**Background**
A gallery that sells mechanical curiosities wants a table clock with a singing bird: a small bird on a jewelled tree, over a gilt case with a dial in front, all under a glass dome. Visitors start the bird themselves, so it will sing many times a day and must not need a specialist each time it wants cleaning.

**Goals**
- One song lasts at least 20 seconds before its tune repeats, and one winding gives at least five songs at an even pace.
- The pitch glides like a bird's, over half an octave or more, and can be heard 3 m away in a quiet room with the dome on.
- While singing, the bird turns its body at least 40° to each side and its head a further 30°. Beak, wings and tail move in time with the notes.
- A visitor can start and stop the song with the dome in place. When switched off, it ends at the end of the song, never in mid-phrase.
- The clock runs at least 24 hours on one winding, whether the bird sings or not.
- The bird can be taken off for repair without opening the case.

**Constraints**
- Twelve pieces a year.
- It stands on a shelf 240 mm deep, and takes no more than 240 mm in any direction on it. Height with the dome is at most 330 mm.
- At most 3 kg, as staff lift it by hand.
- Driven and wound by hand only: no mains and no battery.
- Heated rooms, some dust, no direct water.
- The maker is a small clockmaking workshop. It has no press tools, and the fine fitting falls to one or two pairs of hands.

The designer's answer:

**What the songs ask of a spring**

Five songs of 20 s are under two minutes of running, but the clock needs 24 hours. If one spring drove both, a visitor could stop the clock by playing the bird. I keep them apart. The clock is a bought 38 mm watch movement that runs 30 hours, set in the front of the case. The rest of the case holds only the bird's movement.

For the bird I take a mainspring of 18 x 0.45 x 950 mm. It gives 0.186 N m a turn. Set up by 2.6 turns, it delivers 0.48 N m at the end of its run and about 1.01 N m fully wound, 2.9 turns higher. The wound stress is 6 x 1,010 / (18 x 0.45²) = 1,660 MPa, which calls for hard mainspring strip, so the strip is bought.

**Keeping the pull even**

A plain barrel would drive the train with twice the torque at the first song as at the last. I put a fusee between them. The chain's centre lies at 5.9 mm radius when wound and at 11.9 mm when run down, against 20.9 mm on the barrel. That gives 48.3 N x 5.9 = 0.285 N m at the start and 23.1 N x 11.9 = 0.275 N m at the end. The cone is straight, so the torque rises to 0.34 N m midway. Less 2 to 5 % for friction, the arbor has 0.27 to 0.32 N m for 6.7 turns. On the last turn of winding the chain presses a blade into the path of a stop finger.

The upper fusee pivot carries at most 20 N, during winding, on 2.5 x 2 mm of brass: 4 MPa. In song the tooth force takes most of the chain's pull off it.

**Four phrases on a small cam**

The fusee turns once in 28 s, and that is one song. A single cam turning at that pace would give a note's 0.19 s ramp only 2.5°, or 0.6 mm of rim at 14 mm radius, for a lift of 1 mm. That is too steep to follow. Four times the radius would cure it, but at 112 mm across it would fill the case.

So the cam arbor turns four times a song, through 64:16 teeth, and each turn has its own pair of cams: one for pitch, one for the air valve. The eight cams, each 1.5 mm thick, sit on a sliding sleeve. A stepped snail, geared 16:64, lifts the sleeve by 1.5 mm a turn, and lets it drop after the fourth, while all eight are at rest. The follower noses are 0.5 mm thick, so they have 0.5 mm to spare on each side.

**Wind for the whistle**

A piston in a 5 mm whistle gives a true glide, which a set of fixed pipes can't. Its 11.8 mm stroke shortens the air column from 18 to 6.2 mm. The windway is 0.26 mm² in area. At 0.7 kPa the air leaves at 34 m/s, so the whistle takes about 0.8 x 0.26 x 34 = 7 mL a second.

The feeder is 32 mm across and its centre moves 2.8 mm, or 2.2 mL a stroke. At 340 rpm that is over 12 mL a second before leakage. It blows for only half of each turn, so a sprung reservoir of about 2 mL bridges the gaps, and a flap spills the surplus. Both bellows stand on edge with upright hinges, so the weight of their boards doesn't change the pressure. They end about 1 mm below the lid.

**What reaches the crank**

From 270 N mm at the fusee, one mesh at 85 % leaves 57 N mm on the cam arbor. The cams take up to about 20. Two more meshes and a ratio of 39 leave 0.7 N mm at the crank. The feeder needs 0.56 N x 20/23 x 1.6 mm = 0.78 N mm at its peak and about 0.25 in the mean. The mean is safe; the turning governor has to carry the peak.

**Holding the speed**

The governor turns at about 2,370 rpm and has to absorb some 0.1 N mm. An air fan would need to be about 50 mm across with 10 mm blades, and there is no room for that between the plates. I use two steel weights on a phosphor bronze spring, which rub in a drum of 17 mm bore. A spring clutch lets them slip on when the catch stops their arbor.

**Three movements up one trunk**

The body turns 45° each way, so a push rod beside its axis would be carried round with it. All three drives are therefore concentric. A 2.5 mm stainless tube turns the body. A 1.6 mm brass tube inside it turns the head, through 13:10 gears. A 0.7 mm spring-wire needle follows the valve lever and sinks 0.5 mm with each note, which moves beak, wings and tail together. A spring prong on each fork takes the play out of the two turning drives.

**Starting under the dome**

A lever below the base tips a rocker, whose finger reaches up through a slot and turns the stop arbor. This draws the catch from the governor and the detent from the snail. When the lever is put back, the detent rides on the snail until its single notch comes round, at the end of the song.

**Case, tree and dome**

The base is about 0.6 litres of material: over 5 kg in brass, 0.3 kg in pine. The case is cherry on plywood, 126 mm across flats. The bought dome, 176 x 267 mm, clears the corners of the bedplate by 7 mm. Sound leaves through holes in the bedplate, a 5 mm gap under the case, and the slot and key hole in the base. Dust could come in the same way, so silk 0.1 mm thick is glued under the holes in the bedplate, clear of pivots and levers.

**Making a dozen a year**

- Plates and train wheels are laser-cut from C260 brass, with most pivot holes reamed and the teeth hobbed. This needs no press tool.
- Train arbors are C45 steel, turned, hardened and ground on their pivots. Posts, pipes and collars are turned.
- Cams are milled from C360 brass. Their followers are hardened steel.
- Trunk and branches are investment cast in brass, as their shapes curve in every direction. Their roots are at least 4.1 mm thick for the gate.
- Leather skins are moulded damp over a block. Feathers are laid by hand.

**Assembly and service**

Barrel, fusee and arbors stand in the bedplate, and the upper plate comes down with bellows and song levers already on it. Then the chain is hooked on, and snail, cams, stem and bridge follow. The case is lowered over the movement, the silk is glued under the bedplate, and the lid with its tree goes over the stem. The bird is finished at the bench, slid down the stem until its beak just shuts, and locked by one set screw. The watch goes in from the front, and the base, the key and the dome come last. There are no cables or hoses: the only flexible run is the chain, and the wind runs in a drilled duct.

**Check against the brief**

- Song length: met, 28 s. The turns of body and head repeat every 7 s.
- Songs per winding: met, six full songs from 6.7 turns. Even pace: to be tested, as the margin at the crank is thin.
- Glide of half an octave: to be tested. It holds if the end correction of the pipe stays below 22 mm.
- Heard at 3 m: to be tested, with the silk over the holes in the bedplate. The dome muffles the song.
- Body 45° and head 35° each way: met. Beak, wings and tail share the valve's lever: met.
- Start and stop under the dome: met. Ending with the song: met for six songs, missed in the seventh, as 6.7 turns leave only 0.7 of it. A stop has to hold the fusee at both ends of six turns, timed to the pause between two songs: that lasts 66/360 x 7 = 1.3 s, but the pull of a spent chain fades over about a quarter turn, or 7 s. This helps only after a full winding. After a part winding the last song would still break off, so the next song also has to be barred when less than a whole one is left, even if the song lever is still on.
- Clock, 24 hours: met, 30.
- Bird removable: met, by one screw.
- Footprint: met, 200 x 209 mm with the song lever. Height: met, 298 mm.
- Mass: budget 2.2 kg, to be confirmed by weighing.
- Hand power only: met.
- Many songs a day: life not shown. Wear in the governor's drum, and fatigue of the mainspring at 1,660 MPa with a hole at each end, need an endurance run before release.
- Heated rooms and dust: to be tested. The dome shields tree and bird, but the base is open below.
- Cleaning without a specialist: met for tree and case, which are free once the dome is off; missed for the movement, which a clockmaker has to take apart. The silk under the bedplate has to keep the dust out of it, at some cost in loudness; whether a clockmaker may still overhaul it when its oil has aged is a question for the gallery.
- Twelve a year: no press tool is needed. Bench hours are not costed, so it isn't shown that one or two pairs of hands can fit twelve; the hours have to be added up first.

Winding stays open. The song key sits under the base, so the dome must come off and the clock be lifted to wind the bird, after every six songs, or under three minutes of singing. I have to ask the gallery whether its staff can do that many times a day; if not, the key must move to where it can be reached with the dome on. Held in one hand while the other turns the key, it could be dropped, so a winding stand is packed with every clock, and none is handed over without it. It is a 12 mm plywood board, 220 mm square, on four legs of 120 mm. Eight sockets, 17 mm wide and 4 mm deep on a circle of 186 mm, 51° and 39° apart by turns, take the ball feet, and a 140 mm opening in the middle leaves the key free from below. As a separate tool it isn't in the model. The dome also comes off to wind the watch, which swings out on its hinge. That hinge is reamed by hand to a tight pin.

**Still open**

The model below doesn't have this yet:
- Six-turn stop: holds up release. Beneath the fusee, a finger that turns with it has only the 1.4 mm of height between cam wheel and stop finger. A stop that fits there, and its timing, have still to be worked out.
- Start lock for a part winding: holds up release too, as no device for it is drawn.

Release also waits until the endurance run has been passed and the song has been heard through the silk at 3 m. The gallery's answers on overhauls and winding are needed by then too.

design.py (build123d, millimetres) builds the pieces and their assembly, and ends with product, the parts list, where each made piece names the folder of its shop programs. Its other words: bodies: what moves as one, the first standing still; joins: how the copies of a body hold; joints: a tree, each at 0 in the pose drawn; stops: copies that meet at the end of a range; loops: pins that close a linkage; couples: gears, screws, belts and cables; followers: pushed along until they touch; springs: their two ends; cables: drawn only; order: each copy with the way it comes from, and how far; show: about six seconds of the product at work; slings: cloth or cord fast to two bodies; bends: pressed aside as the other moves; limbs: a latch, tab or flap that bends as part of its piece; yearly: how many are made in a year; spec: the ratings, loads, sizes and flows of such a product; drives: what moves each axis. Part 1 of 5:

FILE: design.py
"""Singing bird automaton clock: a fusee movement in a gilt case, a bird on a jewelled tree, a glass dome."""

from functools import cache
from math import acos, asin, atan2, ceil, copysign, cos, degrees, dist, floor, pi, radians, sin, sqrt, tan

from build123d import *


def polar(r, angle, centre=(0, 0)):
    return (centre[0] + r * cos(radians(angle)), centre[1] + r * sin(radians(angle)))


def bearing(p, q):
    return degrees(atan2(q[1] - p[1], q[0] - p[0]))


def less(p, q):
    return (p[0] - q[0], p[1] - q[1])


def swung(p, angle, centre=(0, 0)):
    return polar(dist(p, centre), bearing(centre, p) + angle, centre)


def meeting(p, from_p, q, from_q, side):
    """The point at these distances from p and q, left (1) or right (-1) of the line from p to q."""
    span = dist(p, q)
    return polar(from_p, bearing(p, q) + side * degrees(acos((from_p**2 + span**2 - from_q**2) / (2 * from_p * span))), p)


# ---- Fits
PRESS, RUN, LOOSE, GAP = 0.02, 0.05, 0.1, 0.05  # on the diameter: pressed, reamed running, drilled running, soldered
SHAKE = 0.1  # end shake of an arbor at each plate

# ---- Base and dome
BASE_D, BASE_H, BALL_D, BALL_H, BALL_CIRCLE, BALL_ANGLE = 200, 31, 16, 10, 186, 25.5
BALL_PEG_D, BALL_PEG_L = 6, 5
BASE_Z, BASE_TOP = BALL_H, BALL_H + BASE_H
SEAT_H, STEP_D = 21, 168
DOME_D, DOME_H, DOME_WALL, DOME_SHOULDER, DOME_CROWN = 176, 267, 2, 78, 107
BALLS = [polar(BALL_CIRCLE / 2, 90 * k + side * BALL_ANGLE) for k in range(4) for side in (-1, 1)]
HOLLOW_AT, HOLLOW_D, HOLLOW_H, KEY_HOLE = (0, 16), 100, 24, 10  # sound hollow and key hole
WELL_D, WELL_H = 10, 20  # for the heads of the case screws
ROCKER_AT, ROCKER_Z, ROCKER_LEAN, FINGER_L, TAIL_L = (1, -73), 24, 27, 23.5, 18
SLOT_AT, SLOT_L, SLOT_W = (-3, -73), 26, 3
POCKET_AT, POCKET, POCKET_H = (-1, -70.5), (34, 16), 18
BLOCK, BLOCK_SCREWS = (22, 9, 7), ((-7.5, 1.8), (7.5, 1.8))
SONG_PIVOT, SONG_L, SONG_W, SONG_ANGLE, SONG_TRAVEL = (0, -40), 69, 5.5, 14, 17
SONG_KEEPER_AT, SONG_WINDOW, SONG_KEEPER_T = (5.45, -92), 22.3, 1.5
LEVER_T, WASHER_GAP = 1.5, 0.7
BUSH_H = LEVER_T + WASHER_GAP + 2

# ---- Case
CASE_W, FRONT_W, WALL = 126, 68, 6
CASE_FOOT_D, CASE_FOOT_H, PLATE_T = 14, 5, 2
BED_Z = BASE_TOP + CASE_FOOT_H
BED_TOP = BED_Z + PLATE_T
PLINTH_H, PLINTH_OUT, REBATE, WALL_H, LID_H = 10, 6.5, 2, 55, 11
PANEL_Z, CASE_TOP = BED_TOP + PLINTH_H - REBATE, BED_TOP + PLINTH_H + WALL_H
LID_TOP = CASE_TOP + LID_H
LID_PILLARS, LID_PILLAR_D, LID_PILOT = [(-50, 0), (50, 0)], 6, 3  # they hold the lid down, and in line with the movement
LID_PILLAR_L, LID_BOLT_L, SCREW_WELL, STEM_HOLE = CASE_TOP + LID_PILOT - BED_TOP, 12, (6, 2.5), 10
CORNER = (CASE_W - FRONT_W) / 2
CORNER_W, CORNER_R = CORNER * sqrt(2), (CASE_W - CORNER) / sqrt(2)
CASE_FEET = [swung((side * 33.5, -62.5), 90 * k) for k in range(4) for side in (-1, 1)]
HELD_FEET, FREE_FEET = CASE_FEET[::2], CASE_FEET[1::2]
# Mouldings: how far each point stands out from the walls, its height, and the radius of the arc that leads to it
PLINTH_MOULDING = [(PLINTH_OUT, 0), (PLINTH_OUT, 3.5), (5.6, 4.4), (2.2, 8.2, -8), (1, PLINTH_H, 2.5)]
LID_MOULDING = [(-2, 0), (-2, 2.3), (-2.7, 3), (-8.3, 10, -10), (-8.3, LID_H)]
START_KEEPER_AT, START_WINDOW, START_KEEPER_T, START_W, START_TIP = (-1.7, -61), 16, 1.3, 4, (-2.8, -78.5)

# ---- Clock
CLOCK_Z, CLOCK_HOLE, BEZEL_D, BEZEL_T, SIGHT_D, WATCH_D, RING_D, RING_H, RING_RIM = 84.5, 40, 50.5, 2, 37, 38, 41.2, 2.4, 0.3
BEZEL_SCREWS = [polar(22.5, a) for a in (30, 150, 270)]
BOLT_D, BOLT_L, BOLT_HOLE, NUT_T = 1.6, 10, 1.8, 1.3  # with nuts inside, as the wood is too narrow for wood screws
KNUCKLE_D, KNUCKLE_L, JOINT_AT, RING_FLAT, JOINT_HEAD, JOINT_OPEN = 2, 3.8, (21.2, 2.8), 20.4, (1.6, 0.9), 158
JOINT_PIN_D, JOINT_TIGHT, JOINT_WAIST, JOINT_ROOM = 1, 0.01, (2.3, 5.3), 0.15
NOTCH_W, NOTCH_FLOOR, EDGE_D, EDGE_Z, EDGE_TOP = 2.5, 19.6, 40.8, 0.7, 1.3  # for the watch's own knuckle and brass edge
LIP_R, LIP_Z, UNDERCUT, BEAD_R, BEAD_NECK, RING_LOW = 20.55, 1.67, 0.15, 20.53, 0.4, 0.06  # the ring hangs low, so that its bead snaps 0.04 under the lip at six
LATCH_W, LATCH_BITE, LATCH_TRAVEL, LATCH_ROOM = 2, 0.5, 0.85, ((0, -18.9), 4)  # the watch's spring bolt and its room in the panel
JOINT_L, JOINT_ROOM_L = NOTCH_W + 4 * KNUCKLE_L + 1, NOTCH_W + 2 * KNUCKLE_L + 1.5
DIAL_Z, DIAL_T, HAND_T, HOUR_Z, MINUTE_Z = 0.7, 0.6, 0.5, 1.5, 2.2
HOUR_L, MINUTE_L, HOUR_ANGLE, MINUTE_ANGLE = 13.5, 16.7, 81, 10
HOUR_TICK, MINUTE_TICK, TICK_END = 13.5, 16.2, 17
WATCH_FACE = -2.9

# ---- Gears: module, teeth, profile shift
GREAT_WHEEL, CAM_PINION = (0.5, 64, -0.3), (0.5, 16, 0.3)
CAM_WHEEL, THIRD_WHEEL, TRAIN_PINION = (0.4, 78, -0.3), (0.4, 72, -0.3), (0.4, 12, 0.3)
CRANK_WHEEL, FLY_PINION = (0.3, 70, -0.4), (0.3, 10, 0.4)
SNAIL_WHEEL, SNAIL_PINION = (0.4, 64, -0.3), (0.4, 16, 0.3)
HEAD_WHEEL, NECK_PINION = (0.3, 13, -0.15), (0.3, 10, 0.15)
CANNON_PINION, MINUTE_WHEEL, MINUTE_PINION, HOUR_WHEEL = (0.3, 15, 0.3), (0.3, 45, -0.3), (0.3, 12, 0.3), (0.3, 48, -0.3)
BACKLASH = 0.08  # of the module, off each gear


def centres(a, b):
    return a[0] * (a[1] + b[1]) / 2


def tip_radius(gear):
    return gear[0] * (gear[1] / 2 + 1 + gear[2])


def ratio(driver, follower):
    return -driver[1] / follower[1]


MINUTE_STUD = (0, -centres(CANNON_PINION, MINUTE_WHEEL))

# ---- Movement in plan
STEM, CAMS, CRANK, BARREL, STOP, SONG_POST = (0, 0), (-21, -13), (12, -6), (9, 30), (-12, -38), (-3, -20)
FUSEE = polar(centres(GREAT_WHEEL, CAM_PINION), 114, CAMS)
THIRD = meeting(CAMS, centres(CAM_WHEEL, TRAIN_PINION), CRANK, centres(THIRD_WHEEL, TRAIN_PINION), 1)
FLY = polar(centres(CRANK_WHEEL, FLY_PINION), -100, CRANK)
SNAIL = polar(centres(SNAIL_WHEEL, SNAIL_PINION), 231, CAMS)
MOTION_POST = polar(26.4, 153)
PILLARS = [(-41, -13), (-32, 39), (36, 40), (34, -35)]
UPPER_AT, UPPER_W, UPPER_CORNER = (0, 2), 90, 8
GRILLE = [(30, 12)] + [polar(6.5, 60 * k, (30, 12)) for k in range(6)]
SOUND_HOLES = [((30, -16), 24), ((-34, -35), 24), ((12, -41), 22), ((-42, 24), 18), ((-3, 10), 20), ((-11, 43), 18), ((47, 20), 12)]
CLOTH_T, LARGE_CLOTH, SMALL_CLOTH, GRILLE_CLOTH = 0.1, 28, 24, ((GRILLE[0], 11), (SOUND_HOLES[-1][0], 8))  # silk under the bedplate, against dust
SIGHT_HOLES = [((8, 12), 18), ((-26, 27), 12), ((2, -31), 12), ((21, -34), 10)]  # in the upper plate

# ---- Between the plates: heights above the bedplate
PILLAR_H, SPIGOT_D, WHEEL_T, PINION_L, ARBOR_SEAT = 24, 3, 1.5, 3.5, 2.5
UPPER_Z = BED_TOP + PILLAR_H
DECK = UPPER_Z + PLATE_T
CAM_WHEEL_H, THIRD_WHEEL_H, CRANK_WHEEL_H, GREAT_WHEEL_H, GREAT_WHEEL_T, CAM_PINION_H = 1.2, 4, 7, 18.5, 2.5, 17.8
BARREL_D, BARREL_H, BARREL_L, BARREL_END, BARREL_WALL, BARREL_CORE, BARREL_BORE = 41, 0.8, 21.4, 1.5, 1.5, 12, 6
BARREL_CHAIN_Z, PRISING_HOLE = 5.8, ((14, 0), 3)
SPRING_W, SPRING_T, SPRING_L, SPRING_TURNS, SPRING_EYE_D = 18, 0.45, 950, 12, 3.6  # 0.186 N m a turn
HOOK_D, HOOK_L, HOOK_NECK, HOOK_HEAD, RIVET_HEAD = 2, 5, (2.4, 0.6), (3.4, 0.4), 2.8
CONE_H, CONE_L, CONE_RIM, CONE_SMALL, CONE_LARGE, CONE_BORE = 5.6, 12, 0.8, 5.9, 12.6, 5
GROOVE_LEAD, GROOVE_W, GROOVE_DEPTH, CHAIN_D, SQUARE, SQUARE_L = 1.6, 1, 0.9, 0.8, 3, 4.2
CHAIN_LEAVES = bearing(FUSEE, BARREL) - 90 - degrees(asin((BARREL_D / 2 - 6) / dist(FUSEE, BARREL)))
CHAIN_TURNS = 5
CHAIN_LOW = (2 - CHAIN_LEAVES / 360) * GROOVE_LEAD
CHAIN_END = CHAIN_LOW + CHAIN_TURNS * GROOVE_LEAD
CHAIN_PIN, CHAIN_PIN_AT, HOOK_SLOT_D, HOOK_SLOT_R = (1, 3), polar(9.7, CHAIN_LEAVES), 12, 8.5
RATCHET_R, RATCHET_ROOT, RATCHET_TEETH, TAPER_PIN = 7.5, 6.3, 20, (0.8, 6)
CLICK_AT, CLICK_SCREW = (8, 8), polar(11.3, -100)
STUD_D, STUD_SEAT, STUD_HEAD = 3, 2, 4.4
SET_UP = Pos(*BARREL, BED_Z) * Rot(180, 0, 0)
STOP_WORK = Pos(*FUSEE, BED_TOP)
BLADE_POST, BLADE_H, BLADE_T, FINGER_R, FINGER_TURN = (8, 22), 5.9, 0.3, 8.8, 257
BLADE_SPIGOT, RIDER, RIDER_AT, SET_UP_L = 4, (1, 5), (9.7, 0.2), 4.55
FLY_PINION_H, FLY_PINION_L, FLY_SEAT, FLY_PIVOT, ARM_R, ARM_W = CRANK_WHEEL_H - 0.75, 3, 2.3, 1.2, 6.2, 1.6
CATCH_H = FLY_PINION_H + FLY_PINION_L
FLY_H, FLY_TOP, FLY_R, FLY_W, FLY_T, FLY_BEND, FLY_HUB = 11.5, 22, 4.65, 3.5, 0.15, 0.5, 5
WEIGHT_R, WEIGHT_T, DRUM_BORE, DRUM_WALL, DRUM_H, DRUM_FLOOR, DRUM_SPIGOT = 7.3, 5, 17, 0.8, 16.5, 1, 5
FLY_PIPE_D, FLY_PIPE_TOP, CLUTCH_H, CLUTCH_OD, CLUTCH_COIL = 3.2, 16, 17.5, 4.4, (0.4, 5, 9.5)  # wire, coils and free length
STOP_PIVOT, STOP_END, CATCH_SEAT = 4.5, (4, 1.5), (5.5, 2.3)  # a seat's diameter, and how far its flat is from the axis
KEY_D, KEY_Z, KEY_BAR = 7.5, 2.5, (3, 30)
SET_SCREW, GRUB_SCREW, WASHER_T = (2, 3), (1.6, 2), 0.3

# ---- On the upper plate: heights above it
SNAIL_H, SNAIL_R, SNAIL_T, RING_IN, RING_OUT, FIRST_STEP, NOTCH = 2.1, 13.5, 1, 10, 12, 3.6, 1.5
DETENT_CLEAR = 0.4  # the detent's nose passes over the teeth of the snail wheel, whatever the end shake
STEP_EDGES = (28.2, -102.5, -192.5, -282.5, -331.8)  # from the line to the cam arbor
SNAIL_FOOT, SNAIL_PIPE_L, STEADY_PIN, STEADY_R = 14, 6, (1.5, 4), 6
CAM_FLAT, PINION_SEAT = 1, 3.2
FLAT_WAY = bearing(CAMS, SNAIL) + 180 / SNAIL_PINION[1]
CAM_T, PHRASES, SLEEVE_R, SLEEVE_FLAT, SLEEVE_CONE, SLEEVE_FOOT, SLEEVE_D, COLLET_L = 1.5, 4, 7.2, 5.6, 1.6, 5.1, 5, 2
INDEX_D, INDEX_AT, INDEX_L, INDEX_DEPTH = 2, (5.4, 0), 22, 1.5
STACK_H = FIRST_STEP + SLEEVE_FOOT
FOLLOWER_T, NOSE_R, POST_D, PIPE_D, PIPE_SEAT, PIPE_FLANGE = 0.8, 0.6, 4, 5.8, 5.2, 0.8
NOSE_T, NOSE_FROM = 0.5, -8  # the noses of the song levers are thinned, to lie 0.5 inside each face of their cam
PISTON_LEVER_H = STACK_H + (PHRASES - 0.5) * CAM_T + NOSE_T / 2 - FOLLOWER_T
VALVE_LEVER_H = PISTON_LEVER_H + PHRASES * CAM_T
HEAD_CAM_H, MOTION_CAM_T, BRIDGE_H, STEM_COLLAR = 27.5, 2, 34.5, (7, 2.8)
BODY_CAM_H = HEAD_CAM_H + MOTION_CAM_T
HEAD_LEVER_H, BODY_LEVER_H = (h + (MOTION_CAM_T - FOLLOWER_T) / 2 for h in (HEAD_CAM_H, BODY_CAM_H))
SONG_POST_H, MOTION_POST_H = 2, 22  # the shoulders on which the pipes stand
PISTON_NOSE, VALVE_NOSE = meeting(SONG_POST, 14, CAMS, 11.6, 1), meeting(SONG_POST, 14, CAMS, 14, 1)
MOTION_NOSE, DETENT_NOSE = meeting(MOTION_POST, 20, CAMS, 12.5, -1), meeting(STOP, 19, SNAIL, SNAIL_R - NOTCH + NOSE_R, 1)
PISTON_SWING, VALVE_SWING, FORK_THROW, FORK_PIN = 16, 4, 3.5, (1.5, 4)
ANCHOR_D, HOOK_SPAN, LUG_R, PULL_OD = 3, 15, 1.2, 2.5
PULL_COIL = (0.3, 18, 9.5)  # wire, coils and free length
PULL_L = HOOK_SPAN - ANCHOR_D / 2 - LUG_R
STOP_ANCHOR, MOTION_LUG = (10, -40), polar(8, 90, MOTION_POST)
DETENT_LUG, MOTION_ANCHOR = polar(HOOK_SPAN, 155, STOP_ANCHOR), polar(HOOK_SPAN, 180, MOTION_LUG)
TO_STEM, FORK_L = bearing(MOTION_POST, STEM), dist(MOTION_POST, STEM) - 1.6
FORK_WIRE_D, FORK_WIRE_FROM, FORK_ROOT, FORK_PRELOAD, LEVER_PIN = 0.4, 6, 12, 0.2, (2, 10)

# ---- Bellows and whistle
BELLOWS, BELLOWS_H, BELLOWS_D, CHEST_T = (9, 29), 21.5, 32, 7
SKIN_T, SKIN_LAP, SKIN_SEAM, CREASE = 0.25, 2, 12, 2  # pneumatic leather: thickness, lap on each board, degrees (3.4 mm) of lap at each seam, depth of the fold
FLAP_T = 0.1
FEEDER_GAP, RESERVOIR_GAP, BOARD_T, BAR_T, BAR_W, HINGE_X, LINK_X, PRESS_X = 6, 6, 2, 5, 5, -20, 3, -30
VALVE_X, WHISTLE_X, CHEST_LEGS, PORT_D, PORT_Y, DUCT_D = 22, 30, (-23.5, 26), 4, -8, 2
FEEDER_Y, RESERVOIR_Y = BELLOWS[1] - CHEST_T / 2 - FEEDER_GAP, BELLOWS[1] + CHEST_T / 2 + RESERVOIR_GAP
BAR_MID = BOARD_T + BAR_T / 2
FEEDER_HINGE, RESERVOIR_HINGE = (BELLOWS[0] + HINGE_X, FEEDER_Y - BAR_MID), (BELLOWS[0] + HINGE_X, RESERVOIR_Y + BAR_MID)
THROW, CRANK_D, CRANK_L, CRANK_BORE_L, LINK_PIN_D = 1.6, 8, 12, 5, 2.8
TRIP_AT, TRIP_D, TRIP_H, TRIP_PIN = (BELLOWS[0], RESERVOIR_Y + 5.5), 5, BELLOWS_H + PORT_Y, (2, 8)
FEEDER_PIN, CRANK_PIN = (BELLOWS[0] + LINK_X, FEEDER_Y - BAR_MID), polar(THROW, -90, CRANK)
LINK_H = BELLOWS_H + BAR_W / 2
WHISTLE_OD, WHISTLE_BORE, WHISTLE_SEAT, PLUG_L, WINDWAY, MOUTH_L, COLUMN = 6, 5, 2, 3.5, 0.2, 1, 18  # 3 to 6 kHz at 0.7 kPa, on 7 mL of wind a second
WINDWAY_L, THROAT = 1, 0.6
VALVE_D, VALVE_L, VALVE_BACK, ROD_D, ROD_SEAT, FLANGE_T = 4, 15, 5, 2, 3, 1
PISTON_L, CAP_SPIGOT, ROD_COLLAR, PISTON_COIL_D = 4, 3, 2, 3.2
WHISTLE_L = PLUG_L + COLUMN + PISTON_L + CAP_SPIGOT
PISTON_SPRING, VALVE_SPRING, RESERVOIR_SPRING = (0.2, 24, 25.5), (0.25, 5, 7), (0.3, 12, 15.4)  # wire, coils and free length
WHISTLE_Y = BELLOWS[1] - CHEST_T / 2 + WHISTLE_SEAT
PISTON_Y, VALVE_Y = WHISTLE_Y - PLUG_L - COLUMN, BELLOWS[1] + VALVE_BACK
PISTON_PIN, VALVE_PIN = ((BELLOWS[0] + x, SONG_POST[1] - (BELLOWS[0] + x - SONG_POST[0]) * tan(radians(swing / 2))) for x, swing in ((WHISTLE_X, PISTON_SWING), (VALVE_X, VALVE_SWING)))
PISTON_ROD_L, VALVE_ROD_L = (y + ROD_SEAT - pin[1] - LEVER_PIN[0] / 2 for y, pin in ((PISTON_Y - PISTON_L, PISTON_PIN), (VALVE_Y - VALVE_L, VALVE_PIN)))
PISTON_SPRING_L = PLUG_L + COLUMN + PISTON_L - ROD_SEAT + PISTON_ROD_L - ROD_COLLAR - WHISTLE_L - FLANGE_T
VALVE_SPRING_L = VALVE_L - FLANGE_T - VALVE_BACK - CHEST_T / 2
VALVE_STROKE, PISTON_STROKE = 2 * (SONG_POST[1] - VALVE_PIN[1]), 2 * (SONG_POST[1] - PISTON_PIN[1])

# ---- The song, by degrees of the cam arbor. From 294 to 360 all song cams are at rest, and the stack shifts
PITCH = (
    ((20, 0), (65, 0.8), (90, 0.5), (115, 0.9), (140, 0.5), (170, 1), (200, 0.6), (235, 0.8), (288, 0)),
    ((8, 0), (58, 1), (110, 0.2), (150, 0.9), (190, 0.2), (232, 1), (288, 0)),
    ((8, 0), (40, 0.5), (60, 0.3), (85, 0.7), (105, 0.5), (130, 0.9), (150, 0.7), (175, 1), (230, 1), (288, 0)),
    ((8, 0), (60, 1), (80, 0.7), (100, 0.9), (125, 0.5), (145, 0.7), (170, 0.3), (200, 0.8), (240, 0.8), (288, 0)),
)
NOTES = (
    ((12, 36), (42, 66), (78, 150), (162, 186), (192, 216), (228, 286)),
    ((12, 60), (72, 116), (126, 156), (166, 196), (206, 286)),
    ((12, 34), (38, 60), (64, 86), (90, 112), (116, 138), (142, 164), (176, 286)),
    ((24, 104), (116, 140), (146, 170), (182, 206), (212, 236), (246, 286)),
)
NOTE_RAMP = 10
BODY_TURNS = ((40, 45), (90, 45), (160, -45), (215, -45), (280, 25), (320, 25))
HEAD_TURNS = ((40, 0), (75, 35), (95, 35), (150, 0), (185, -35), (215, -35), (290, 35), (315, 20))

# ---- Bird, measured from the top of the trunk
TRUNK_H, BIRD_YAW = 76, 15
PERCH_Z = LID_TOP + TRUNK_H
STEM_D, STEM_BORE, TUBE_D, TUBE_BORE, NEEDLE_D, LIFT = 2.5, 1.7, 1.6, 0.9, 0.7, 0.5
SPLIT, BIRD_FLOOR, BIRD_CEILING, HEAD_SEAT, GEAR_Z, GEAR_T, LIFTER_Z, LIFTER_T = 6, 4.5, 7.8, 8.5, 4.55, 0.8, 7, 0.6
BOSS_Z, GRUB_Z, STEM_TOP, TUBE_TOP, DRIVER_D, DRIVER_SQUARE, DRIVER_TOP, NECK_TEETH = 0.9, 2.3, 3.4, 4.2, 2.4, 1.6, 5.5, 1.3
RETURN_AT, RETURN_OD, RETURN_L, RETURN_COIL = (1.6, 0), 1.6, 2.1, (0.1, 6, 3.7)  # wire, coils and free length
FEATHER_ROOT, FEATHER_EDGE, FEATHER_TIP, HEAD_WELL = 0.15, 0.3, 0.5, 7.6  # how far a feather stands off, and the room for those of the head
# x, half width, belly, back
BIRD_ROWS = ((-7, 1, 5.2, 7), (-6.3, 2.4, 3.9, 8.2), (-5, 3.5, 2.5, 9.1), (-3, 4.2, 1.6, 9.8), (0, 4.5, 1.2, 10.3), (3, 4.2, 1.5, 10.2), (6, 3.6, 2.3, 9.4), (9, 2.7, 3.5, 8.6), (11.5, 1.8, 5, 8))
WING_ROWS = ((-3, 0.9, 0.5), (-1.8, 2.2, 1), (0.5, 2.8, 1.3), (4, 2.6, 1.2), (8, 1.7, 0.9), (12, 0.6, 0.5))
NECK = (-centres(HEAD_WHEEL, NECK_PINION), 0)
NECK_D, COLLAR_D, COLLAR_TOP, HEAD_TOP, HEAD_ROOM, BEAK_SLOT, BEAK_TIP, BIRD_PIN, PIN_L = 1, 3.5, 10.3, 13.8, 11.7, 1.55, -9.3, 0.4, 3.6
BEAK_PIVOT, TAIL_PIVOT, TAIL_T, TAIL_TIP = (NECK[0] - 1.2, 10.9), (8, 6.55), 1, 18.5
FLANK, FLANK_YAW, WING_HINGE, WING_GAP, WING_Z = 3.7, 11, (-0.6, 7), 0.5, 6.3
WING_TIP_FEATHERS, TAIL_FEATHERS = ((11, 0.9, 0.6), (13.5, 0.2, 0.2)), ((12.2, 1.2, 0.1), (15, 1.6, 0.1), (TAIL_TIP + 0.2, 2.1, 0.1))
HEAD_FEATHERS = ((HEAD_TOP + 0.2, 0.4), (13.4, 1.6), (12.6, 2.5), (11.6, 3), (10.3, 3.1), (HEAD_SEAT + 0.2, 3.1))  # z and radius
EYE_D, EYE_ANGLE, EYE_Z, JAW_T = 1, 62, 12.2, 1.4
STEM_H, TUBE_H, FORK_PIN_H = 28, 25.4, 29.9  # lower ends, above the upper plate
STEM_CRANK_T, HEAD_CRANK_T, HEAD_CRANK_R = 2, STEM_H - SHAKE - TUBE_H, 2.8
STEM_CRANK_H = BRIDGE_H - SHAKE - STEM_CRANK_T
CONE_R, CONE_TOP, CONE_LAND, CONE_DWELL = 2.4, 1.2, 0.5, 0.2
CONE_SLOPE = LIFT / (dist(SONG_POST, STEM) * radians(VALVE_SWING) - CONE_DWELL)
LIFT_CONE = polar(CONE_LAND + NEEDLE_D / 2 - CONE_DWELL, bearing(SONG_POST, STEM) + 90)
NEEDLE_H = VALVE_LEVER_H + FOLLOWER_T + CONE_TOP

# ---- Tree, measured from the top of the lid
TRUNK_BORE, TRUNK_RELIEF, TRUNK_SCREWS, TRUNK_FOOT, BUSH_D, BUSH_L = 3.2, (4.5, 28), [(-10, 0), (10, 0)], 4, 4, 3
# z, left, right, half depth
TRUNK_ROWS = ((1, -6.3, 6.3, 6), (10, -5.4, 5.6, 5.4), (19, -4.8, 5.2, 5), (28, -5, 6.2, 5.2), (36, -5.8, 5.2, 5.2), (45, -7.2, 4.8, 5), (52, -5.8, 4.6, 4.7), (59, -4.5, 4.4, 4.4), (69, -4.2, 4.1, 4.1), (73.5, -3.9, 3.8, 3.8), (TRUNK_H, -3.2, 3.2, 3.2))
KNOTS = (((2.5, 27), 15, 5.3, 7, 4.5), ((-3.5, 43), 128, 7.5, 6.5, 3.6))  # root, angle, length, thick and thin end
BARK = ((24, -12, -25), (31, 18, 20), (36, -20, 30), (40, 12, -20), (50, -18, 15), (61, 10, -35), (65, -15, 30), (68, 16, 40), (71, -8, -30))  # cuts in the bark, front and back: z, angle off the middle, slant
BARK_D, BARK_DEPTH = 1.2, 0.25
# Each branch lies in an upright plane: its root, the plane's yaw, rows of (out, up, thickness), twigs as (row, angle, length)
# Every root is 4.1 thick at least, for the gate of the casting
BRANCHES = {
    "High branch": ((0, 0, 55), 170, ((3.3, 1.8, 4.6), (7, 4, 4.6), (14.5, 11, 3.8), (19, 16.8, 2.6), (24, 19.2, 2.2), (29, 19.4, 2), (33, 17, 1.6)), ((4, -70, 2.6), (5, 80, 3.2), (3, 70, 4))),
    "Left branch": ((0, 0, 51), 208, ((3.3, 1, 4.1), (7, 2.9, 4.1), (12, 6, 3), (18, 8, 2.8), (26, 8.4, 2.4), (32, 9, 1.8)), ((4, 110, 3), (4, -50, 3.4))),
    "Right branch": ((0, 0, 35), -12, ((3.3, 2.6, 4.1), (7, 5.6, 4.1), (11, 8.8, 3.2), (16.5, 11.4, 3), (22, 16.5, 2.8), (26.4, 24, 2.4), (28.4, 29.5, 2.2), (26, 36.5, 2), (21.5, 42.5, 1.6)), ((2, 100, 2.8), (6, 20, 2.4))),
    "Front branch": ((0, 0, 32), -80, ((3.3, 1.65, 4.6), (6.4, 3.9, 4.6), (9.8, 9.5, 4.6), (11.6, 17, 4.6), (12.6, 24, 4.5), (13.6, 29, 4.4)), ()),
    "Crown branch": ((0, 0, 64), 66, ((3.1, 1.2, 4.1), (5.6, 2.2, 4.1), (12, 6.5, 2.6), (18, 13, 2.4), (23.5, 19, 2.2), (26.5, 23, 1.8)), ((3, -20, 3),)),
    "Left shoot": ((0, 11, 0), 180, ((1, -6, 4.1), (1, 3, 4.1), (4.5, 14, 3.4), (7.5, 21.5, 3.2), (13, 30, 2.8), (17.5, 38, 2.6), (22.5, 45, 2.2), (25, 52, 2), (24, 60, 1.6)), ((3, 20, 3.4), (5, 100, 3.4), (6, 100, 4))),
    "Right shoot": ((0, -11, 0), -6, ((7, -6, 5), (7, 3, 5), (9.4, 15, 5), (11.6, 22.5, 4.4), (15, 30, 3.2), (16.2, 40, 2.8), (18.8, 50, 2.6), (20.4, 58.5, 2.2), (21, 66, 1.8)), ((5, 150, 2.8), (7, 20, 3))),
}
SHOOTS = ("Left shoot", "Right shoot")
STALK_D, STALK_BEND = 0.8, 2
STALKS = {
    "Short stalk": ((0, 0), (4.5, 0), (7, 1.5), (11.5, 1.5)),
    "Middle stalk": ((0, 0), (6, 0), (9, 3), (12.5, 2), (17, 4)),
    "Long stalk": ((0, 0), (7, 0), (11, 4), (17, 3), (21, 7), (26, 7)),
}
SETTING_T, SETTING_FLOOR, RIM = 1.5, 0.7, 0.5
LEAF = ((4.2, 0), (0.4, 2.5, 7), (-2.9, 0, 2.7))  # one side, from tip to base
LEAF_LOBES = ((3.1, 1.7), (1.3, 2.7), (-0.8, 3), (-2.6, 2.1))
CABOCHON, PETAL, NAVETTE, BUD, SEED = 9, 5.8, (5.6, 2.6), 3.6, 2.6
PETAL_CIRCLE, NAVETTE_CIRCLE, SEED_CIRCLE, BUD_CIRCLE, BLOSSOM_CIRCLE = 8.7, 8.6, 4.4, 8.1, 3.8
URNS = [(x * 36.5, y * 36.5) for y in (-1, 1) for x in (-1, 1)]
URN_H, FLOWER_STEM_D, FLOWER_STEM = 21, 2, ((0, 0), (0, 10), (3.5, 16), (3.5, 27))
URN_QUIRK = (7.6, 13.3, 0.4)  # the groove under its lip: diameter, height and width
FLOWER_STEM_H = 15
GRASS = {"Tall grass": (21, 21, 38), "Short grass": (22.2, 17.5, 40)}  # inner radius, height, blades
GRASS_T, GRASS_ROOT, GRASS_SUNK, BLADE_STEPS = 0.5, 9.5, 1.5, ((0, 0.5), (-1.5, -0.4), (0.5, -0.8), (-2, 0.2), (-0.5, 0.8))  # each blade's extra height and lean
FRINGE_R, FRINGE_FLARE, FRINGE_H, FRINGE_T, FRINGE_BLADES, FRINGE_HOLE = 29, 26, 7, 0.6, 72, 50

# The sprigs: branch (or trunk) and row (or height) of the root, the stalk with its yaw, pitch and roll,
# the setting with its twist and swing, and the colour of its glass
SPRIGS = (
    ("Right branch", 3.5, "Middle stalk", (-116, 57, -73), "Leaf setting", 9, 68, "Olive"),
    ("Right shoot", 7.5, "Short stalk", (158, -17, 71), "Leaf setting", -168, 68, "Blue"),
    ("Right branch", 5, "Short stalk", (-120, -19, 18), "Leaf setting", -97, 61, "Olive"),
    ("Right shoot", 4.5, "Middle stalk", (-80, -25, -174), "Blossom setting", -180, -6, "Pale"),
    ("Right branch", 4.5, "Long stalk", (-75, -58, 174), "Leaf setting", -101, -36, "Red"),
    ("Left shoot", 7, "Long stalk", (-90, 15, -176), "Blossom setting", -90, 51, "Pale"),
    ("Left branch", 3, "Short stalk", (-28, -66, 154), "Bud setting", -90, -16, "Pale"),
    ("Trunk", 54, "Long stalk", (-37, -19, 150), "Bud setting", -73, 86, "Pale"),
    ("Crown branch", 3.5, "Middle stalk", (3, 109, -90), "Leaf setting", -165, -28, "Olive"),
    ("Crown branch", 4, "Middle stalk", (-153, 75, -134), "Leaf setting", 19, 50, "White"),
    ("Crown branch", 4.5, "Short stalk", (-7, 38, 93), "Leaf setting", 7, 61, "Red"),
    ("Crown branch", 2, "Long stalk", (-179, 47, 174), "Leaf setting", 96, 52, "Aqua"),
    ("Trunk", 64, "Short stalk", (-166, 40, 67), "Leaf setting", -166, 61, "Blue"),
    ("Trunk", 56, "Long stalk", (-24, 32, -161), "Leaf setting", -97, 62, "Olive"),
    ("Trunk", 66, "Middle stalk", (-47, 38, -19), "Leaf setting", 121, -67, "Green"),
    ("Trunk", 70, "Short stalk", (23, 15, -80), "Leaf setting", 162, -60, "Red"),
    ("Trunk", 54, "Short stalk", (54, 16, 16), "Leaf setting", 47, -65, "White"),
    ("Right shoot", 6, "Short stalk", (6, 25, 12), "Leaf setting", 76, 39, "Green"),
    ("Left shoot", 5.5, "Long stalk", (2, 63, 116), "Leaf setting", -28, 62, "Green"),
    ("Right branch", 7, "Long stalk", (143, -64, -127), "Leaf setting", 27, 32, "Olive"),
    ("Trunk", 60, "Middle stalk", (-150, 15, 154), "Blossom setting", 102, 48, "Pale"),
    ("Left branch", 3.5, "Short stalk", (141, -48, -26), "Blossom setting", -64, -20, "Pale"),
    ("Left branch", 4.5, "Short stalk", (-23, -27, 60), "Blossom setting", 1, -49, "Pale"),
)
# The flowers on the urns: setting, shift along and up its stem, turn about the stem and in its own plane, colours
FLOWERS = (
    ("Flower setting", (1.5, 37), 0, 59, ("Pink", "Pink", "Slate", "Slate", "Straw")),
    ("Flower setting", (-1.5, 41.5), 0, 38, ("Red", "Green", "Aqua", "Green", "Green")),
    ("Cluster setting", (8, 35.5), 10, 0, ()),
    ("Cluster setting", (-7, 35.5), -20, 0, ()),
)
# Their leaves: flower, root on its back, heading, swing, colour
FLOWER_LEAVES = ((0, (-3.5, -1.8), 240, 5, "Pink"), (0, (2, -5), 262, 5, "Green"), (1, (3.1, -2.7), 283, 35, "Pink"), (1, (-2.5, -6), 262, 0, "Blue"), (2, (-3, -5.5), 255, 40, "Red"), (2, (-4.5, -4.2), 215, 30, "Green"), (3, (1, -5), 270, -20, "Blue"))


# ======== Sketches and features that many pieces share


def outline(points):
    """A closed sketch through points; a third number is the radius of the arc that leads to that point (+ turns left)."""
    with BuildSketch() as sketch:
        with BuildLine():
            for a, b in zip(points, [*points[1:], points[0]]):
                if len(b) == 3:
                    RadiusArc(a[:2], b[:2], -b[2])
                else:
                    Line(a[:2], b)
        make_face()
    face = sketch.sketch.face()
    return face if face.normal_at().Z > 0 else -face


def arm(*eyes):
    """An arm through eyes (centre, radius), with straight flanks from one to the next."""
    with BuildSketch() as sketch:
        for (p, r), (q, s) in zip(eyes, eyes[1:]):
            way, open_ = bearing(p, q), degrees(acos((r - s) / dist(p, q)))
            add(outline([(*polar(r, way - open_, p), r), polar(s, way - open_, q), (*polar(s, way, q), s), (*polar(s, way + open_, q), s), polar(r, way + open_, p), (*polar(r, way + 180, p), r)]))
    return sketch.sketch


def discs(*holes):
    """Circles (centre, diameter) in one sketch."""
    with BuildSketch() as sketch:
        for centre, d in holes:
            with Locations(centre):
                Circle(d / 2)
    return sketch.sketch


def flat(thickness, faces, holes=()):
    """A piece cut from sheet: faces fused, less round holes (centre, diameter)."""
    with BuildPart() as piece:
        with BuildSketch():
            for face in faces:
                add(face)
            if holes:
                add(discs(*holes), mode=Mode.SUBTRACT)
        extrude(amount=thickness)
    return piece.part


def turned(profile):
    """A piece turned about z from a profile of (radius, z)."""
    with BuildPart() as piece:
        revolve(Plane.XZ * outline(profile), Axis.Z)
    return piece.part


def shaft(start, *steps, bore=0):
    """A stepped shaft or bush from z = start; steps are (diameter, z of its end). Every leading edge is chamfered."""
    radii = [bore / 2, *(d / 2 for d, _ in steps), bore / 2]
    ends = [start, *(z for _, z in steps)]
    profile = [(bore / 2, start)]
    for before, r, after, z0, z1 in zip(radii, radii[1:], radii[2:], ends, ends[1:]):
        low, high = (round(min(0.3, (r - other) / 4, (z1 - z0) / 6), 2) for other in (before, after))
        profile += [(r - low, z0), (r, z0 + low)] if low >= 0.05 else [(r, z0)]
        profile += [(r, z1 - high), (r - high, z1)] if high >= 0.05 else [(r, z1)]
    return turned([*profile, (bore / 2, ends[-1])])


def rod(start, way, length, d):
    """A cylinder from start along way: a hole to subtract, or a pin."""
    return Solid.make_cylinder(d / 2, length, Plane(origin=start, z_dir=way))


def drilled(start, way, length, d):
    """A hole as a twist drill leaves it; its full diameter begins at start."""
    return Plane(origin=start, z_dir=way).location * turned([(0, -0.3 * d), (d / 2, 0), (d / 2, length), (0, length)])


def tube(d, bore, length):
    return flat(length, [discs(((0, 0), d))], [((0, 0), bore)] if bore else [])


def bent_wire(points, d, radius):
    with BuildPart() as wire:
        with BuildLine() as path:
            FilletPolyline(*points, radius=radius)
        with BuildSketch(Plane(origin=points[0], z_dir=Vector(points[1]) - Vector(points[0]))):
            Circle(d / 2)
        sweep(path=path.wire())
    return wire.part


def teeth(gear):
    """An involute gear with a tooth on +x."""
    m, z, shift = gear
    pitch, press = m * z / 2, radians(20)
    base, root, tip = pitch * cos(press), pitch + m * (shift - 1.25), tip_radius(gear)
    foot = max(base, root)

    def half(r):
        roll = acos(min(base / r, 1))
        return degrees((pi / 2 + 2 * shift * tan(press) - BACKLASH) / z + tan(press) - press - tan(roll) + roll)

    radii = [foot, (foot + tip) / 2, tip]
    edges = []
    for k in range(z):
        a = 360 * k / z
        for side in (-1, 1):
            edges.append(Edge.make_three_point_arc(*(polar(r, a + side * half(r)) for r in radii)))
            if foot > root:
                edges.append(Edge.make_line(polar(root, a + side * half(foot)), polar(foot, a + side * half(foot))))
        edges.append(Edge.make_line(polar(tip, a - half(tip)), polar(tip, a + half(tip))))
        edges.append(Edge.make_line(polar(root, a + half(foot)), polar(root, a + 360 / z - half(foot))))
    face = Face(Wire(edges))
    return face if face.normal_at().Z > 0 else -face


def wheel(gear, bore, thickness=WHEEL_T, spokes=0):
    with BuildPart() as piece:
        extrude(teeth(gear), thickness)
        Hole(bore / 2)
        if spokes:
            with BuildSketch() as crossings:
                Circle(tip_radius(gear) - 2.6)
                Circle(bore / 2 + 2, mode=Mode.SUBTRACT)
                with PolarLocations(10, spokes):
                    Rectangle(20, 1.8, mode=Mode.SUBTRACT)
                fillet(crossings.vertices(), 0.6)
            extrude(amount=thickness, mode=Mode.SUBTRACT)
    return piece.part


def geared(blank, gear, z, length, bore=0):
    """A turned blank with a band of teeth from z."""
    with BuildPart() as piece:
        add(blank)
        add(Pos(0, 0, z) * (wheel(gear, bore, length) if bore else flat(length, [teeth(gear)])))
    return piece.part


def tapped_post(blank, top, d=2, depth=5):
    with BuildPart() as post:
        add(blank)
        with Locations((0, 0, top)):
            Hole(d / 2, depth)
    return post.part


def flatted(blank, *flats):
    """An arbor with flats on its +x side, as (distance from the axis, from z, to z)."""
    with BuildPart() as arbor:
        add(blank)
        for side, low, high in flats:
            with Locations((side, 0, low)):
                Box(5, 10, high - low, align=(Align.MIN, Align.CENTER, Align.MIN), mode=Mode.SUBTRACT)
    return arbor.part


def d_section(d, side, way=0):
    """A round with one flat, so far from its middle and facing this way."""
    angle = degrees(acos(2 * side / d))
    return outline([(*polar(d / 2, way - angle), d / 2), polar(d / 2, way + angle), (*polar(d / 2, way + 180), d / 2)])


def keyed(blank, d, side, way=0):
    """A piece with a D-shaped hole, which clocks it on a flatted arbor."""
    with BuildPart() as piece:
        add(blank)
        extrude(d_section(d, side, way), 10, both=True, mode=Mode.SUBTRACT)
    return piece.part


def square_holed(blank, side):
    with BuildPart() as piece:
        add(blank)
        Box(side, side, 20, mode=Mode.SUBTRACT)
    return piece.part


def cross_tapped(blank, z, d, way=0):
    """A collar or crank with a thread for its set screw."""
    with BuildPart() as piece:
        add(blank)
        add(rod((0, 0, z), (*polar(1, way), 0), 10, d), mode=Mode.SUBTRACT)
    return piece.part


def octagon(out):
    """The plan of the case, out from its walls."""
    across, half = CASE_W / 2 + out, FRONT_W / 2 + out * tan(radians(22.5))
    return outline([swung((side * half, -across), 90 * k) for k in range(4) for side in (-1, 1)])


def moulded(moulding):
    """An eight-sided board with this moulding mitred all round."""
    (far, _), top = moulding[0], moulding[-1][1]
    waste = outline([*moulding, (far + 1, top), (far + 1, 0)])
    with BuildPart() as board:
        extrude(octagon(far), top)
        for k in range(8):
            side = Rot(0, 0, 45 * k) * Pos(CORNER_R if k % 2 else CASE_W / 2, 0) * Plane.XZ.location
            extrude(side * waste, FRONT_W, both=True, mode=Mode.SUBTRACT)
    return board.part


def keeper(window, depth, width, foot, sunk=0):
    """A strap over a lever, with a foot for a screw at each end."""
    x = window / 2
    half = [(x, depth), (x, 0), (x + 7.5, 0), (x + 7.5, foot), (x + 2, foot), (x + 2, depth + 1)]
    with BuildPart() as strap:
        extrude(Plane.XZ * outline([*half, *((-u, v) for u, v in half[::-1])]), width / 2, both=True)
        fillet([e for e in strap.edges().filter_by(Axis.Y) if any(dist((abs(e.center().X), e.center().Z), p) < 1e-3 for p in (half[0], half[4]))], 0.75)
        with Locations(*((s * (x + 5), 0, foot) for s in (-1, 1))):
            CounterSinkHole(1.1, sunk / 2, counter_sink_angle=90) if sunk else Hole(1.1)
    return strap.part


# ======== Base


def make_dome():
    r, t, low, high = DOME_D / 2, DOME_WALL, DOME_SHOULDER, DOME_CROWN
    blend = degrees(acos((r - low) / (high - low)))
    shoulder = polar(high - low, blend, (0, DOME_H - high))
    outside = [(r, 0), (r, shoulder[1]), (*polar(low, blend, shoulder), low), (0, DOME_H, high)]
    return turned([*outside, (0, DOME_H - t), (*polar(low - t, blend, shoulder), t - high), (r - t, shoulder[1], t - low), (r - t, 0)])


def song_keeper_screws():
    return [(SONG_KEEPER_AT[0] + s * (SONG_WINDOW / 2 + 5), SONG_KEEPER_AT[1]) for s in (-1, 1)]


BLOCK_Y = ROCKER_AT[1] + (LEVER_T + SHAKE + BLOCK[1]) / 2


def make_base():
    r, step = BASE_D / 2, STEP_D / 2
    band = [(0, 0), (r - 0.5, 0), (r, 0.5), (r, 6.4), (r - 0.8, 7.2), (r - 2.2, 9.4, 2.4), (r - 3, 9.6)]
    ogee = [(r - 5.8, 15.5, -9), (r - 10.5, SEAT_H, 6), (step, SEAT_H)]
    platform = [(step, SEAT_H + 1.6), (step - 1.4, SEAT_H + 3, 1.6), (step - 3.6, SEAT_H + 6.4, -5), (step - 8, BASE_H, 5.5), (0, BASE_H)]
    with BuildPart() as base:
        add(turned(band + ogee + platform))
        extrude(discs((HOLLOW_AT, HOLLOW_D)), HOLLOW_H, mode=Mode.SUBTRACT)
        with BuildSketch():
            with Locations(POCKET_AT):
                RectangleRounded(*POCKET, 3.5)
        extrude(amount=POCKET_H, mode=Mode.SUBTRACT)
        with BuildSketch():
            with Locations(SLOT_AT):
                SlotOverall(SLOT_L, SLOT_W)
            add(discs((FUSEE, KEY_HOLE), *((p, 2.8) for p in HELD_FEET)))
        extrude(amount=BASE_H, mode=Mode.SUBTRACT)
        extrude(discs(*((p, BALL_PEG_D) for p in BALLS)), BALL_PEG_L + 0.5, mode=Mode.SUBTRACT)
        extrude(discs(*((p, WELL_D) for p in HELD_FEET)), WELL_H, mode=Mode.SUBTRACT)
        with Locations(*(Pos(*p, WELL_H) * Rot(180, 0, 0) for p in HELD_FEET)):
            CounterSinkHole(1.4, 2.5, counter_sink_angle=90)
        extrude(discs((SONG_PIVOT, 1.8)), 11, mode=Mode.SUBTRACT)
        extrude(discs(*((p, 1.4) for p in song_keeper_screws())), 8, mode=Mode.SUBTRACT)
        extrude(discs(*(((ROCKER_AT[0] + x, BLOCK_Y + y), 1.4) for x, y in BLOCK_SCREWS)), POCKET_H + 8, mode=Mode.SUBTRACT)
    return base.part


def make_ball_foot():
    r, peg, top = BALL_D / 2, BALL_PEG_D / 2 - 0.04, BALL_H + BALL_PEG_L
    return turned([(0, 0), (2.5, 0), (r, BALL_H / 2 + 0.5, BALL_H / 2 + 0.5), (5.8, BALL_H, 5.8), (peg, BALL_H), (peg, top - 0.5), (peg - 0.5, top), (0, top)])


def rocker_tail():
    """Where the rocker's tail leans on the song lever, across that lever."""
    lean = radians(ROCKER_LEAN)
    return ROCKER_AT[0] + (ROCKER_Z - BASE_Z + LEVER_T) * tan(lean) + 1.2 / cos(lean)


def make_song_lever():
    """It is cranked round the rocker's tail, which leans on its left edge."""
    (x, y), half = swung(less((rocker_tail(), ROCKER_AT[1] + LEVER_T / 2), SONG_PIVOT), -SONG_ANGLE), SONG_W / 2
    middle = [(0, -12), (x + half, y + 5), (x + half, y - 4), (0, y - 11), (0, half - SONG_L)]
    return flat(LEVER_T, [arm(((0, 0), 5), *((p, half) for p in middle))], [((0, 0), 4)])


def make_lever_bush():
    with BuildPart() as bush:
        add(shaft(0, (4 - LOOSE, LEVER_T + WASHER_GAP), (9, BUSH_H), bore=2.7))
        with Locations((0, 0, BUSH_H)):
            CounterSinkHole(1.35, 2.5, counter_sink_angle=90)
    return bush.part


def make_song_keeper():
    return keeper(SONG_WINDOW, LEVER_T + 0.8, 6, SONG_KEEPER_T, 4)


def make_rocker():
    return flat(LEVER_T, [arm(((0, FINGER_L), 2.4), ((0, 0), 3), ((0, -8), 1.2), ((0, -TAIL_L), 1.2))], [((0, 0), STUD_D)])


def make_rocker_block():
    with BuildPart() as block:
        Box(*BLOCK, align=(Align.CENTER, Align.CENTER, Align.MIN))
        with Locations(*((*p, BLOCK[2]) for p in BLOCK_SCREWS)):
            CounterSinkHole(1.1, 2, counter_sink_angle=90)
        add(rod((0, -BLOCK[1] / 2, BASE_Z + POCKET_H - ROCKER_Z), (0, 1, 0), BLOCK[1], STUD_SEAT), mode=Mode.SUBTRACT)
    return block.part


def make_stud():
    """The pivot of rocker and clicks; its shoulder is at z = 0."""
    return shaft(-PLATE_T, (STUD_SEAT + PRESS, 0), (STUD_D - RUN, LEVER_T + SHAKE), (STUD_HEAD, LEVER_T + 0.9))


# ======== Case


def panel_section(width):
    inner = width / 2 - WALL * tan(radians(22.5))
    return [(-width / 2, 0), (width / 2, 0), (inner, WALL), (-inner, WALL)]


def make_side_panel():
    return flat(WALL_H + REBATE, [outline(panel_section(FRONT_W))])


def make_corner_panel():
    return flat(WALL_H + REBATE, [outline(panel_section(CORNER_W))])


def make_front_panel():
    with BuildPart() as panel:
        add(make_side_panel())
        with BuildSketch(Plane.XZ.shift_origin((0, 0, CLOCK_Z - PANEL_Z))):
            add(discs(((0, 0), CLOCK_HOLE), *((p, BOLT_HOLE) for p in BEZEL_SCREWS)))
        extrude(amount=-WALL, mode=Mode.SUBTRACT)
        (x, z), d = LATCH_ROOM
        add(drilled((x, 1.5, CLOCK_Z - PANEL_Z + z), (0, -1, 0), 2, d), mode=Mode.SUBTRACT)
    return panel.part

def make_plinth():
    with BuildPart() as plinth:
        add(moulded(PLINTH_MOULDING))
        extrude(octagon(-WALL - 2), PLINTH_H, mode=Mode.SUBTRACT)
        extrude(Pos(0, 0, PLINTH_H) * octagon(0.1), -REBATE, mode=Mode.SUBTRACT)
        extrude(discs(*((p, 1.8) for p in CASE_FEET), *((p, 3) for p in start_keeper_screws())), PLINTH_H, mode=Mode.SUBTRACT)
    return plinth.part


def shoot_root(name):
    """Where a shoot stands in the lid, and how thick it is there."""
    root, yaw, rows, _ = BRANCHES[name]
    return polar(rows[0][0], yaw, root), rows[0][2] + LOOSE


def make_lid():
    (inner, *_), (outer, *_) = GRASS.values()
    with BuildPart() as lid:
        add(moulded(LID_MOULDING))
        with BuildSketch(Plane.XY.offset(LID_H)):
            Circle(outer + GRASS_T + 0.1)
            Circle(inner - 0.1, mode=Mode.SUBTRACT)
        extrude(amount=-GRASS_SUNK, mode=Mode.SUBTRACT)
        through = discs((STEM, STEM_HOLE), *((p, 3.4) for p in URNS + TRUNK_SCREWS + LID_PILLARS), *(shoot_root(n) for n in SHOOTS))
        extrude(through, LID_H, mode=Mode.SUBTRACT)
        extrude(discs(*((p, SCREW_WELL[0]) for p in URNS + TRUNK_SCREWS)), SCREW_WELL[1], mode=Mode.SUBTRACT)
        extrude(discs(*((p, LID_PILLAR_D + LOOSE) for p in LID_PILLARS)), LID_PILOT, mode=Mode.SUBTRACT)
        with Locations(*((*p, LID_H) for p in LID_PILLARS)):
            CounterSinkHole(1.7, 3, counter_sink_angle=90)
    return lid.part


def make_lid_pillar():
    with BuildPart() as pillar:
        Cylinder(LID_PILLAR_D / 2, LID_PILLAR_L, align=(Align.CENTER, Align.CENTER, Align.MIN))
        add([rod((0, 0, z), (0, 0, way), 6, 3) for z, way in ((0, 1), (LID_PILLAR_L, -1))], mode=Mode.SUBTRACT)
    return pillar.part


def make_case_foot():
    r, h = CASE_FOOT_D / 2, CASE_FOOT_H
    return turned([(2.6, 0), (r - 2.2, 0), (r, 2.2, 2.2), (r - 2.2, 4.4, 2.2), (r - 2.2, h), (1.35, h), (1.35, 1.25)])


def make_start_lever():
    """It reaches well past the rocker's finger, which bears on its flank all the way."""
    return keyed(flat(PLATE_T, [arm(((0, 0), 3.5), (polar(8, bearing(STOP, START_TIP)), START_W / 2), (less(START_TIP, STOP), START_W / 2))]), *STOP_END)


def make_start_keeper():
    return keeper(START_WINDOW, PLATE_T + 1, 5, START_KEEPER_T)


# ======== Clock; z points forward from the face of the front panel


def knuckle_bed(y, z, length):
    """A round groove across the top of flange or ring, in which knuckles lie."""
    return rod((-length / 2, y, z), (1, 0, 0), length, KNUCKLE_D + GAP)


UNDERCUT_Z = LIP_Z - UNDERCUT / tan(radians(30))
RING_JOINT = (JOINT_AT[0] + RING_LOW, JOINT_AT[1] - BEZEL_T)


def make_bezel():
    """A flange with a seat for the watch, which swings out through it to be wound, and a lip for the ring's snap."""
    r, bore, seat = BEZEL_D / 2, CLOCK_HOLE / 2, LIP_R + UNDERCUT
    with BuildPart() as bezel:
        add(turned([(bore, 0), (r, 0), (r, 0.5), (r - 1.1, BEZEL_T, 3), (LIP_R, BEZEL_T), (LIP_R, LIP_Z), (seat, UNDERCUT_Z), (seat, EDGE_Z), (bore, EDGE_Z)]))
        with Locations(*((*p, BEZEL_T) for p in BEZEL_SCREWS)):
            CounterSinkHole(BOLT_HOLE / 2, BOLT_D, counter_sink_angle=90)
        add(knuckle_bed(*JOINT_AT, BEZEL_D), mode=Mode.SUBTRACT)
        add(knuckle_bed(JOINT_AT[0], JOINT_AT[1] - JOINT_ROOM, JOINT_ROOM_L), mode=Mode.SUBTRACT)
    return bezel.part


def make_bezel_ring():
    r, sight, inner, low = RING_D / 2, SIGHT_D / 2, CLOCK_HOLE / 2, EDGE_TOP - BEZEL_T
    skirt = [(inner, 0), (inner, low), (BEAD_R - 0.1, low), (BEAD_R, low + 0.2), (BEAD_R, -BEAD_NECK), (EDGE_D / 2, -BEAD_NECK), (EDGE_D / 2, 0)]
    with BuildPart() as ring:
        add(turned([(sight, 0), *skirt, (r, 0), (r, 1.1), (r - 1.1, RING_H - RING_RIM, 1.1), (r - 1.2, RING_H - RING_RIM), (r - 1.2, RING_H), (sight + 0.4, RING_H), (sight + 0.4, 1.2), (sight, 1.2)]))
        for y, width in ((RING_FLAT, 12), (NOTCH_FLOOR, NOTCH_W)):
            with Locations((0, y, low)):
                Box(width, 2, RING_H - low, align=(Align.CENTER, Align.MIN, Align.MIN), mode=Mode.SUBTRACT)
        add(knuckle_bed(*RING_JOINT, RING_D), mode=Mode.SUBTRACT)
    return ring.part


def make_thumb_piece():
    r = RING_D / 2 + 0.02
    return flat(1, [outline([polar(r, -97), (*polar(r, -83), r), polar(r + 0.8, -84), (*polar(r + 0.8, -96), -r - 0.8)])])


def make_knuckle():
    return tube(KNUCKLE_D, JOINT_PIN_D, KNUCKLE_L)


def make_joint_pin():
    """The knuckles, and that of the watch, are reamed in line to suit it, and it is pushed in with oil. It is fast in those of the flange,
    and its middle land is friction-tight in those of ring and watch, about 0.05 N m each, so both stay where they are put."""
    tight, free, (near, far), end = JOINT_PIN_D + JOINT_TIGHT, JOINT_PIN_D - LOOSE, JOINT_WAIST, JOINT_L / 2
    return shaft(-end, (tight, -far), (free, -near), (tight, near), (free, far), (tight, end), (JOINT_HEAD[0], end + JOINT_HEAD[1]))


def make_crystal():
    r = SIGHT_D / 2 + 0.35
    return turned([(r - 0.8, 0), (r, 0), (r, 0.8), (0, 2.8, 90), (0, 2), (r - 0.8, 0.2, -90)])


def make_dial():
    with BuildPart() as dial:
        add(tube(WATCH_D - LOOSE, 3.4, DIAL_T))
        with Locations((0, -WATCH_D / 2)):
            Box(LATCH_W + 0.8, WATCH_D - SIGHT_D + 0.2, 2 * DIAL_T, mode=Mode.SUBTRACT)  # for the bolt's nib
        with BuildSketch(Plane.XY.offset(DIAL_T)):
            for start, count in ((HOUR_TICK, 12), (MINUTE_TICK, 60)):
                with PolarLocations((start + TICK_END) / 2, count):
                    Rectangle(TICK_END - start, 0.15)
        extrude(amount=-0.3, mode=Mode.SUBTRACT)
    return dial.part


def hand(half, boss, hole):
    return flat(HAND_T, [outline([*half, *((-x, y) for x, y in half[::-1])]), discs(((0, 0), boss))], [((0, 0), hole)])


def make_hour_hand():
    return hand([(0.45, 0), (0.3, HOUR_L - 2.8), (1.2, HOUR_L - 3.6), (0.45, HOUR_L - 1.6), (0.12, HOUR_L)], 4, 2.8)


def make_minute_hand():
    return hand([(0.4, 0), (0.2, MINUTE_L - 1.8), (0.5, MINUTE_L - 1.6), (0.12, MINUTE_L)], 3.6, 1.75)


def make_hand_collet():
    return turned([(0.875, 0), (1.6, 0), (1.6, 0.3), (1.1, 0.8, 0.5), (0.875, 0.8)])


def make_watch_movement():
    """A verge watch as bought, with its joint at twelve, its bolt at six and its winding square behind"""
    plate, back, r, edge = WATCH_FACE - 1.5, WATCH_FACE - 6.5, WATCH_D / 2, EDGE_D / 2
    rim = [(r, 0.2), (r + 0.5, 0.2), (r + 0.5, EDGE_Z), (edge, EDGE_Z), (edge, EDGE_TOP), (r + GAP, EDGE_TOP), (r + GAP, DIAL_Z), (r - 1.5, DIAL_Z)]
    web = outline([(19.7, 1), (20.3, 1), (20.5, 2.1), (21.2, 2.3), (20.7, 3.1), (19.7, BEZEL_T)])
    knuckle = flat(NOTCH_W - 0.2, [web, discs((JOINT_AT, KNUCKLE_D))], [(JOINT_AT, JOINT_PIN_D)])
    barrel, fusee = (-8, 6), (7.5, 6.5)
    with BuildPart() as watch:
        add(turned([(0.55, plate), (r, plate), *rim, (r - 1.5, WATCH_FACE), (0.55, WATCH_FACE)]))
        add(Plane.YZ.offset(0.1 - NOTCH_W / 2).location * knuckle)
        with Locations((0, -r, -1.15)):
            Box(LATCH_W + LOOSE, 4, 4, align=(Align.CENTER, Align.CENTER, Align.MIN), mode=Mode.SUBTRACT)
        extrude(Pos(0, 0, plate) * discs((barrel, 13), *((polar(15.5, a), 2.4) for a in (-10, 90, 200, 300))), back - plate)
        for k, d in enumerate((13, 11, 9, 7, 5)):
            extrude(Pos(0, 0, plate - k) * discs((fusee, d)), -1)
        extrude(Pos(0, 0, plate - 1.5) * arm((polar(6, 90, barrel), 0.2), (polar(5, 90, fusee), 0.2)), 0.3)
        add(Pos(0, 0, back - 1.2) * tube(WATCH_D - 3, 1.1, 1.2))
        with BuildSketch(Plane.XY.offset(back - 1.2)):
            add(discs(((-11, -5), 4), ((11, -5), 4), ((0, -5), 1)))
            with Locations(fusee):
                Rectangle(1.5, 1.5)
        extrude(amount=-2)
        balance = flat(0.5, [discs(((0, -5), 15))], [(polar(3.8, 120 * k, (0, -5)), 5.6) for k in range(3)])
        bridge = flat(0.8, [arm(((-11, -5), 2.5), ((0, -5), 8), ((11, -5), 2.5))], [(polar(5, 45 * k, (0, -5)), 3) for k in range(8)])
        add([Pos(0, 0, back - 2.6) * balance, Pos(0, 0, back - 4) * bridge, rod((*MINUTE_STUD, WATCH_FACE), (0, 0, 1), 3, 1)])
    return watch.part
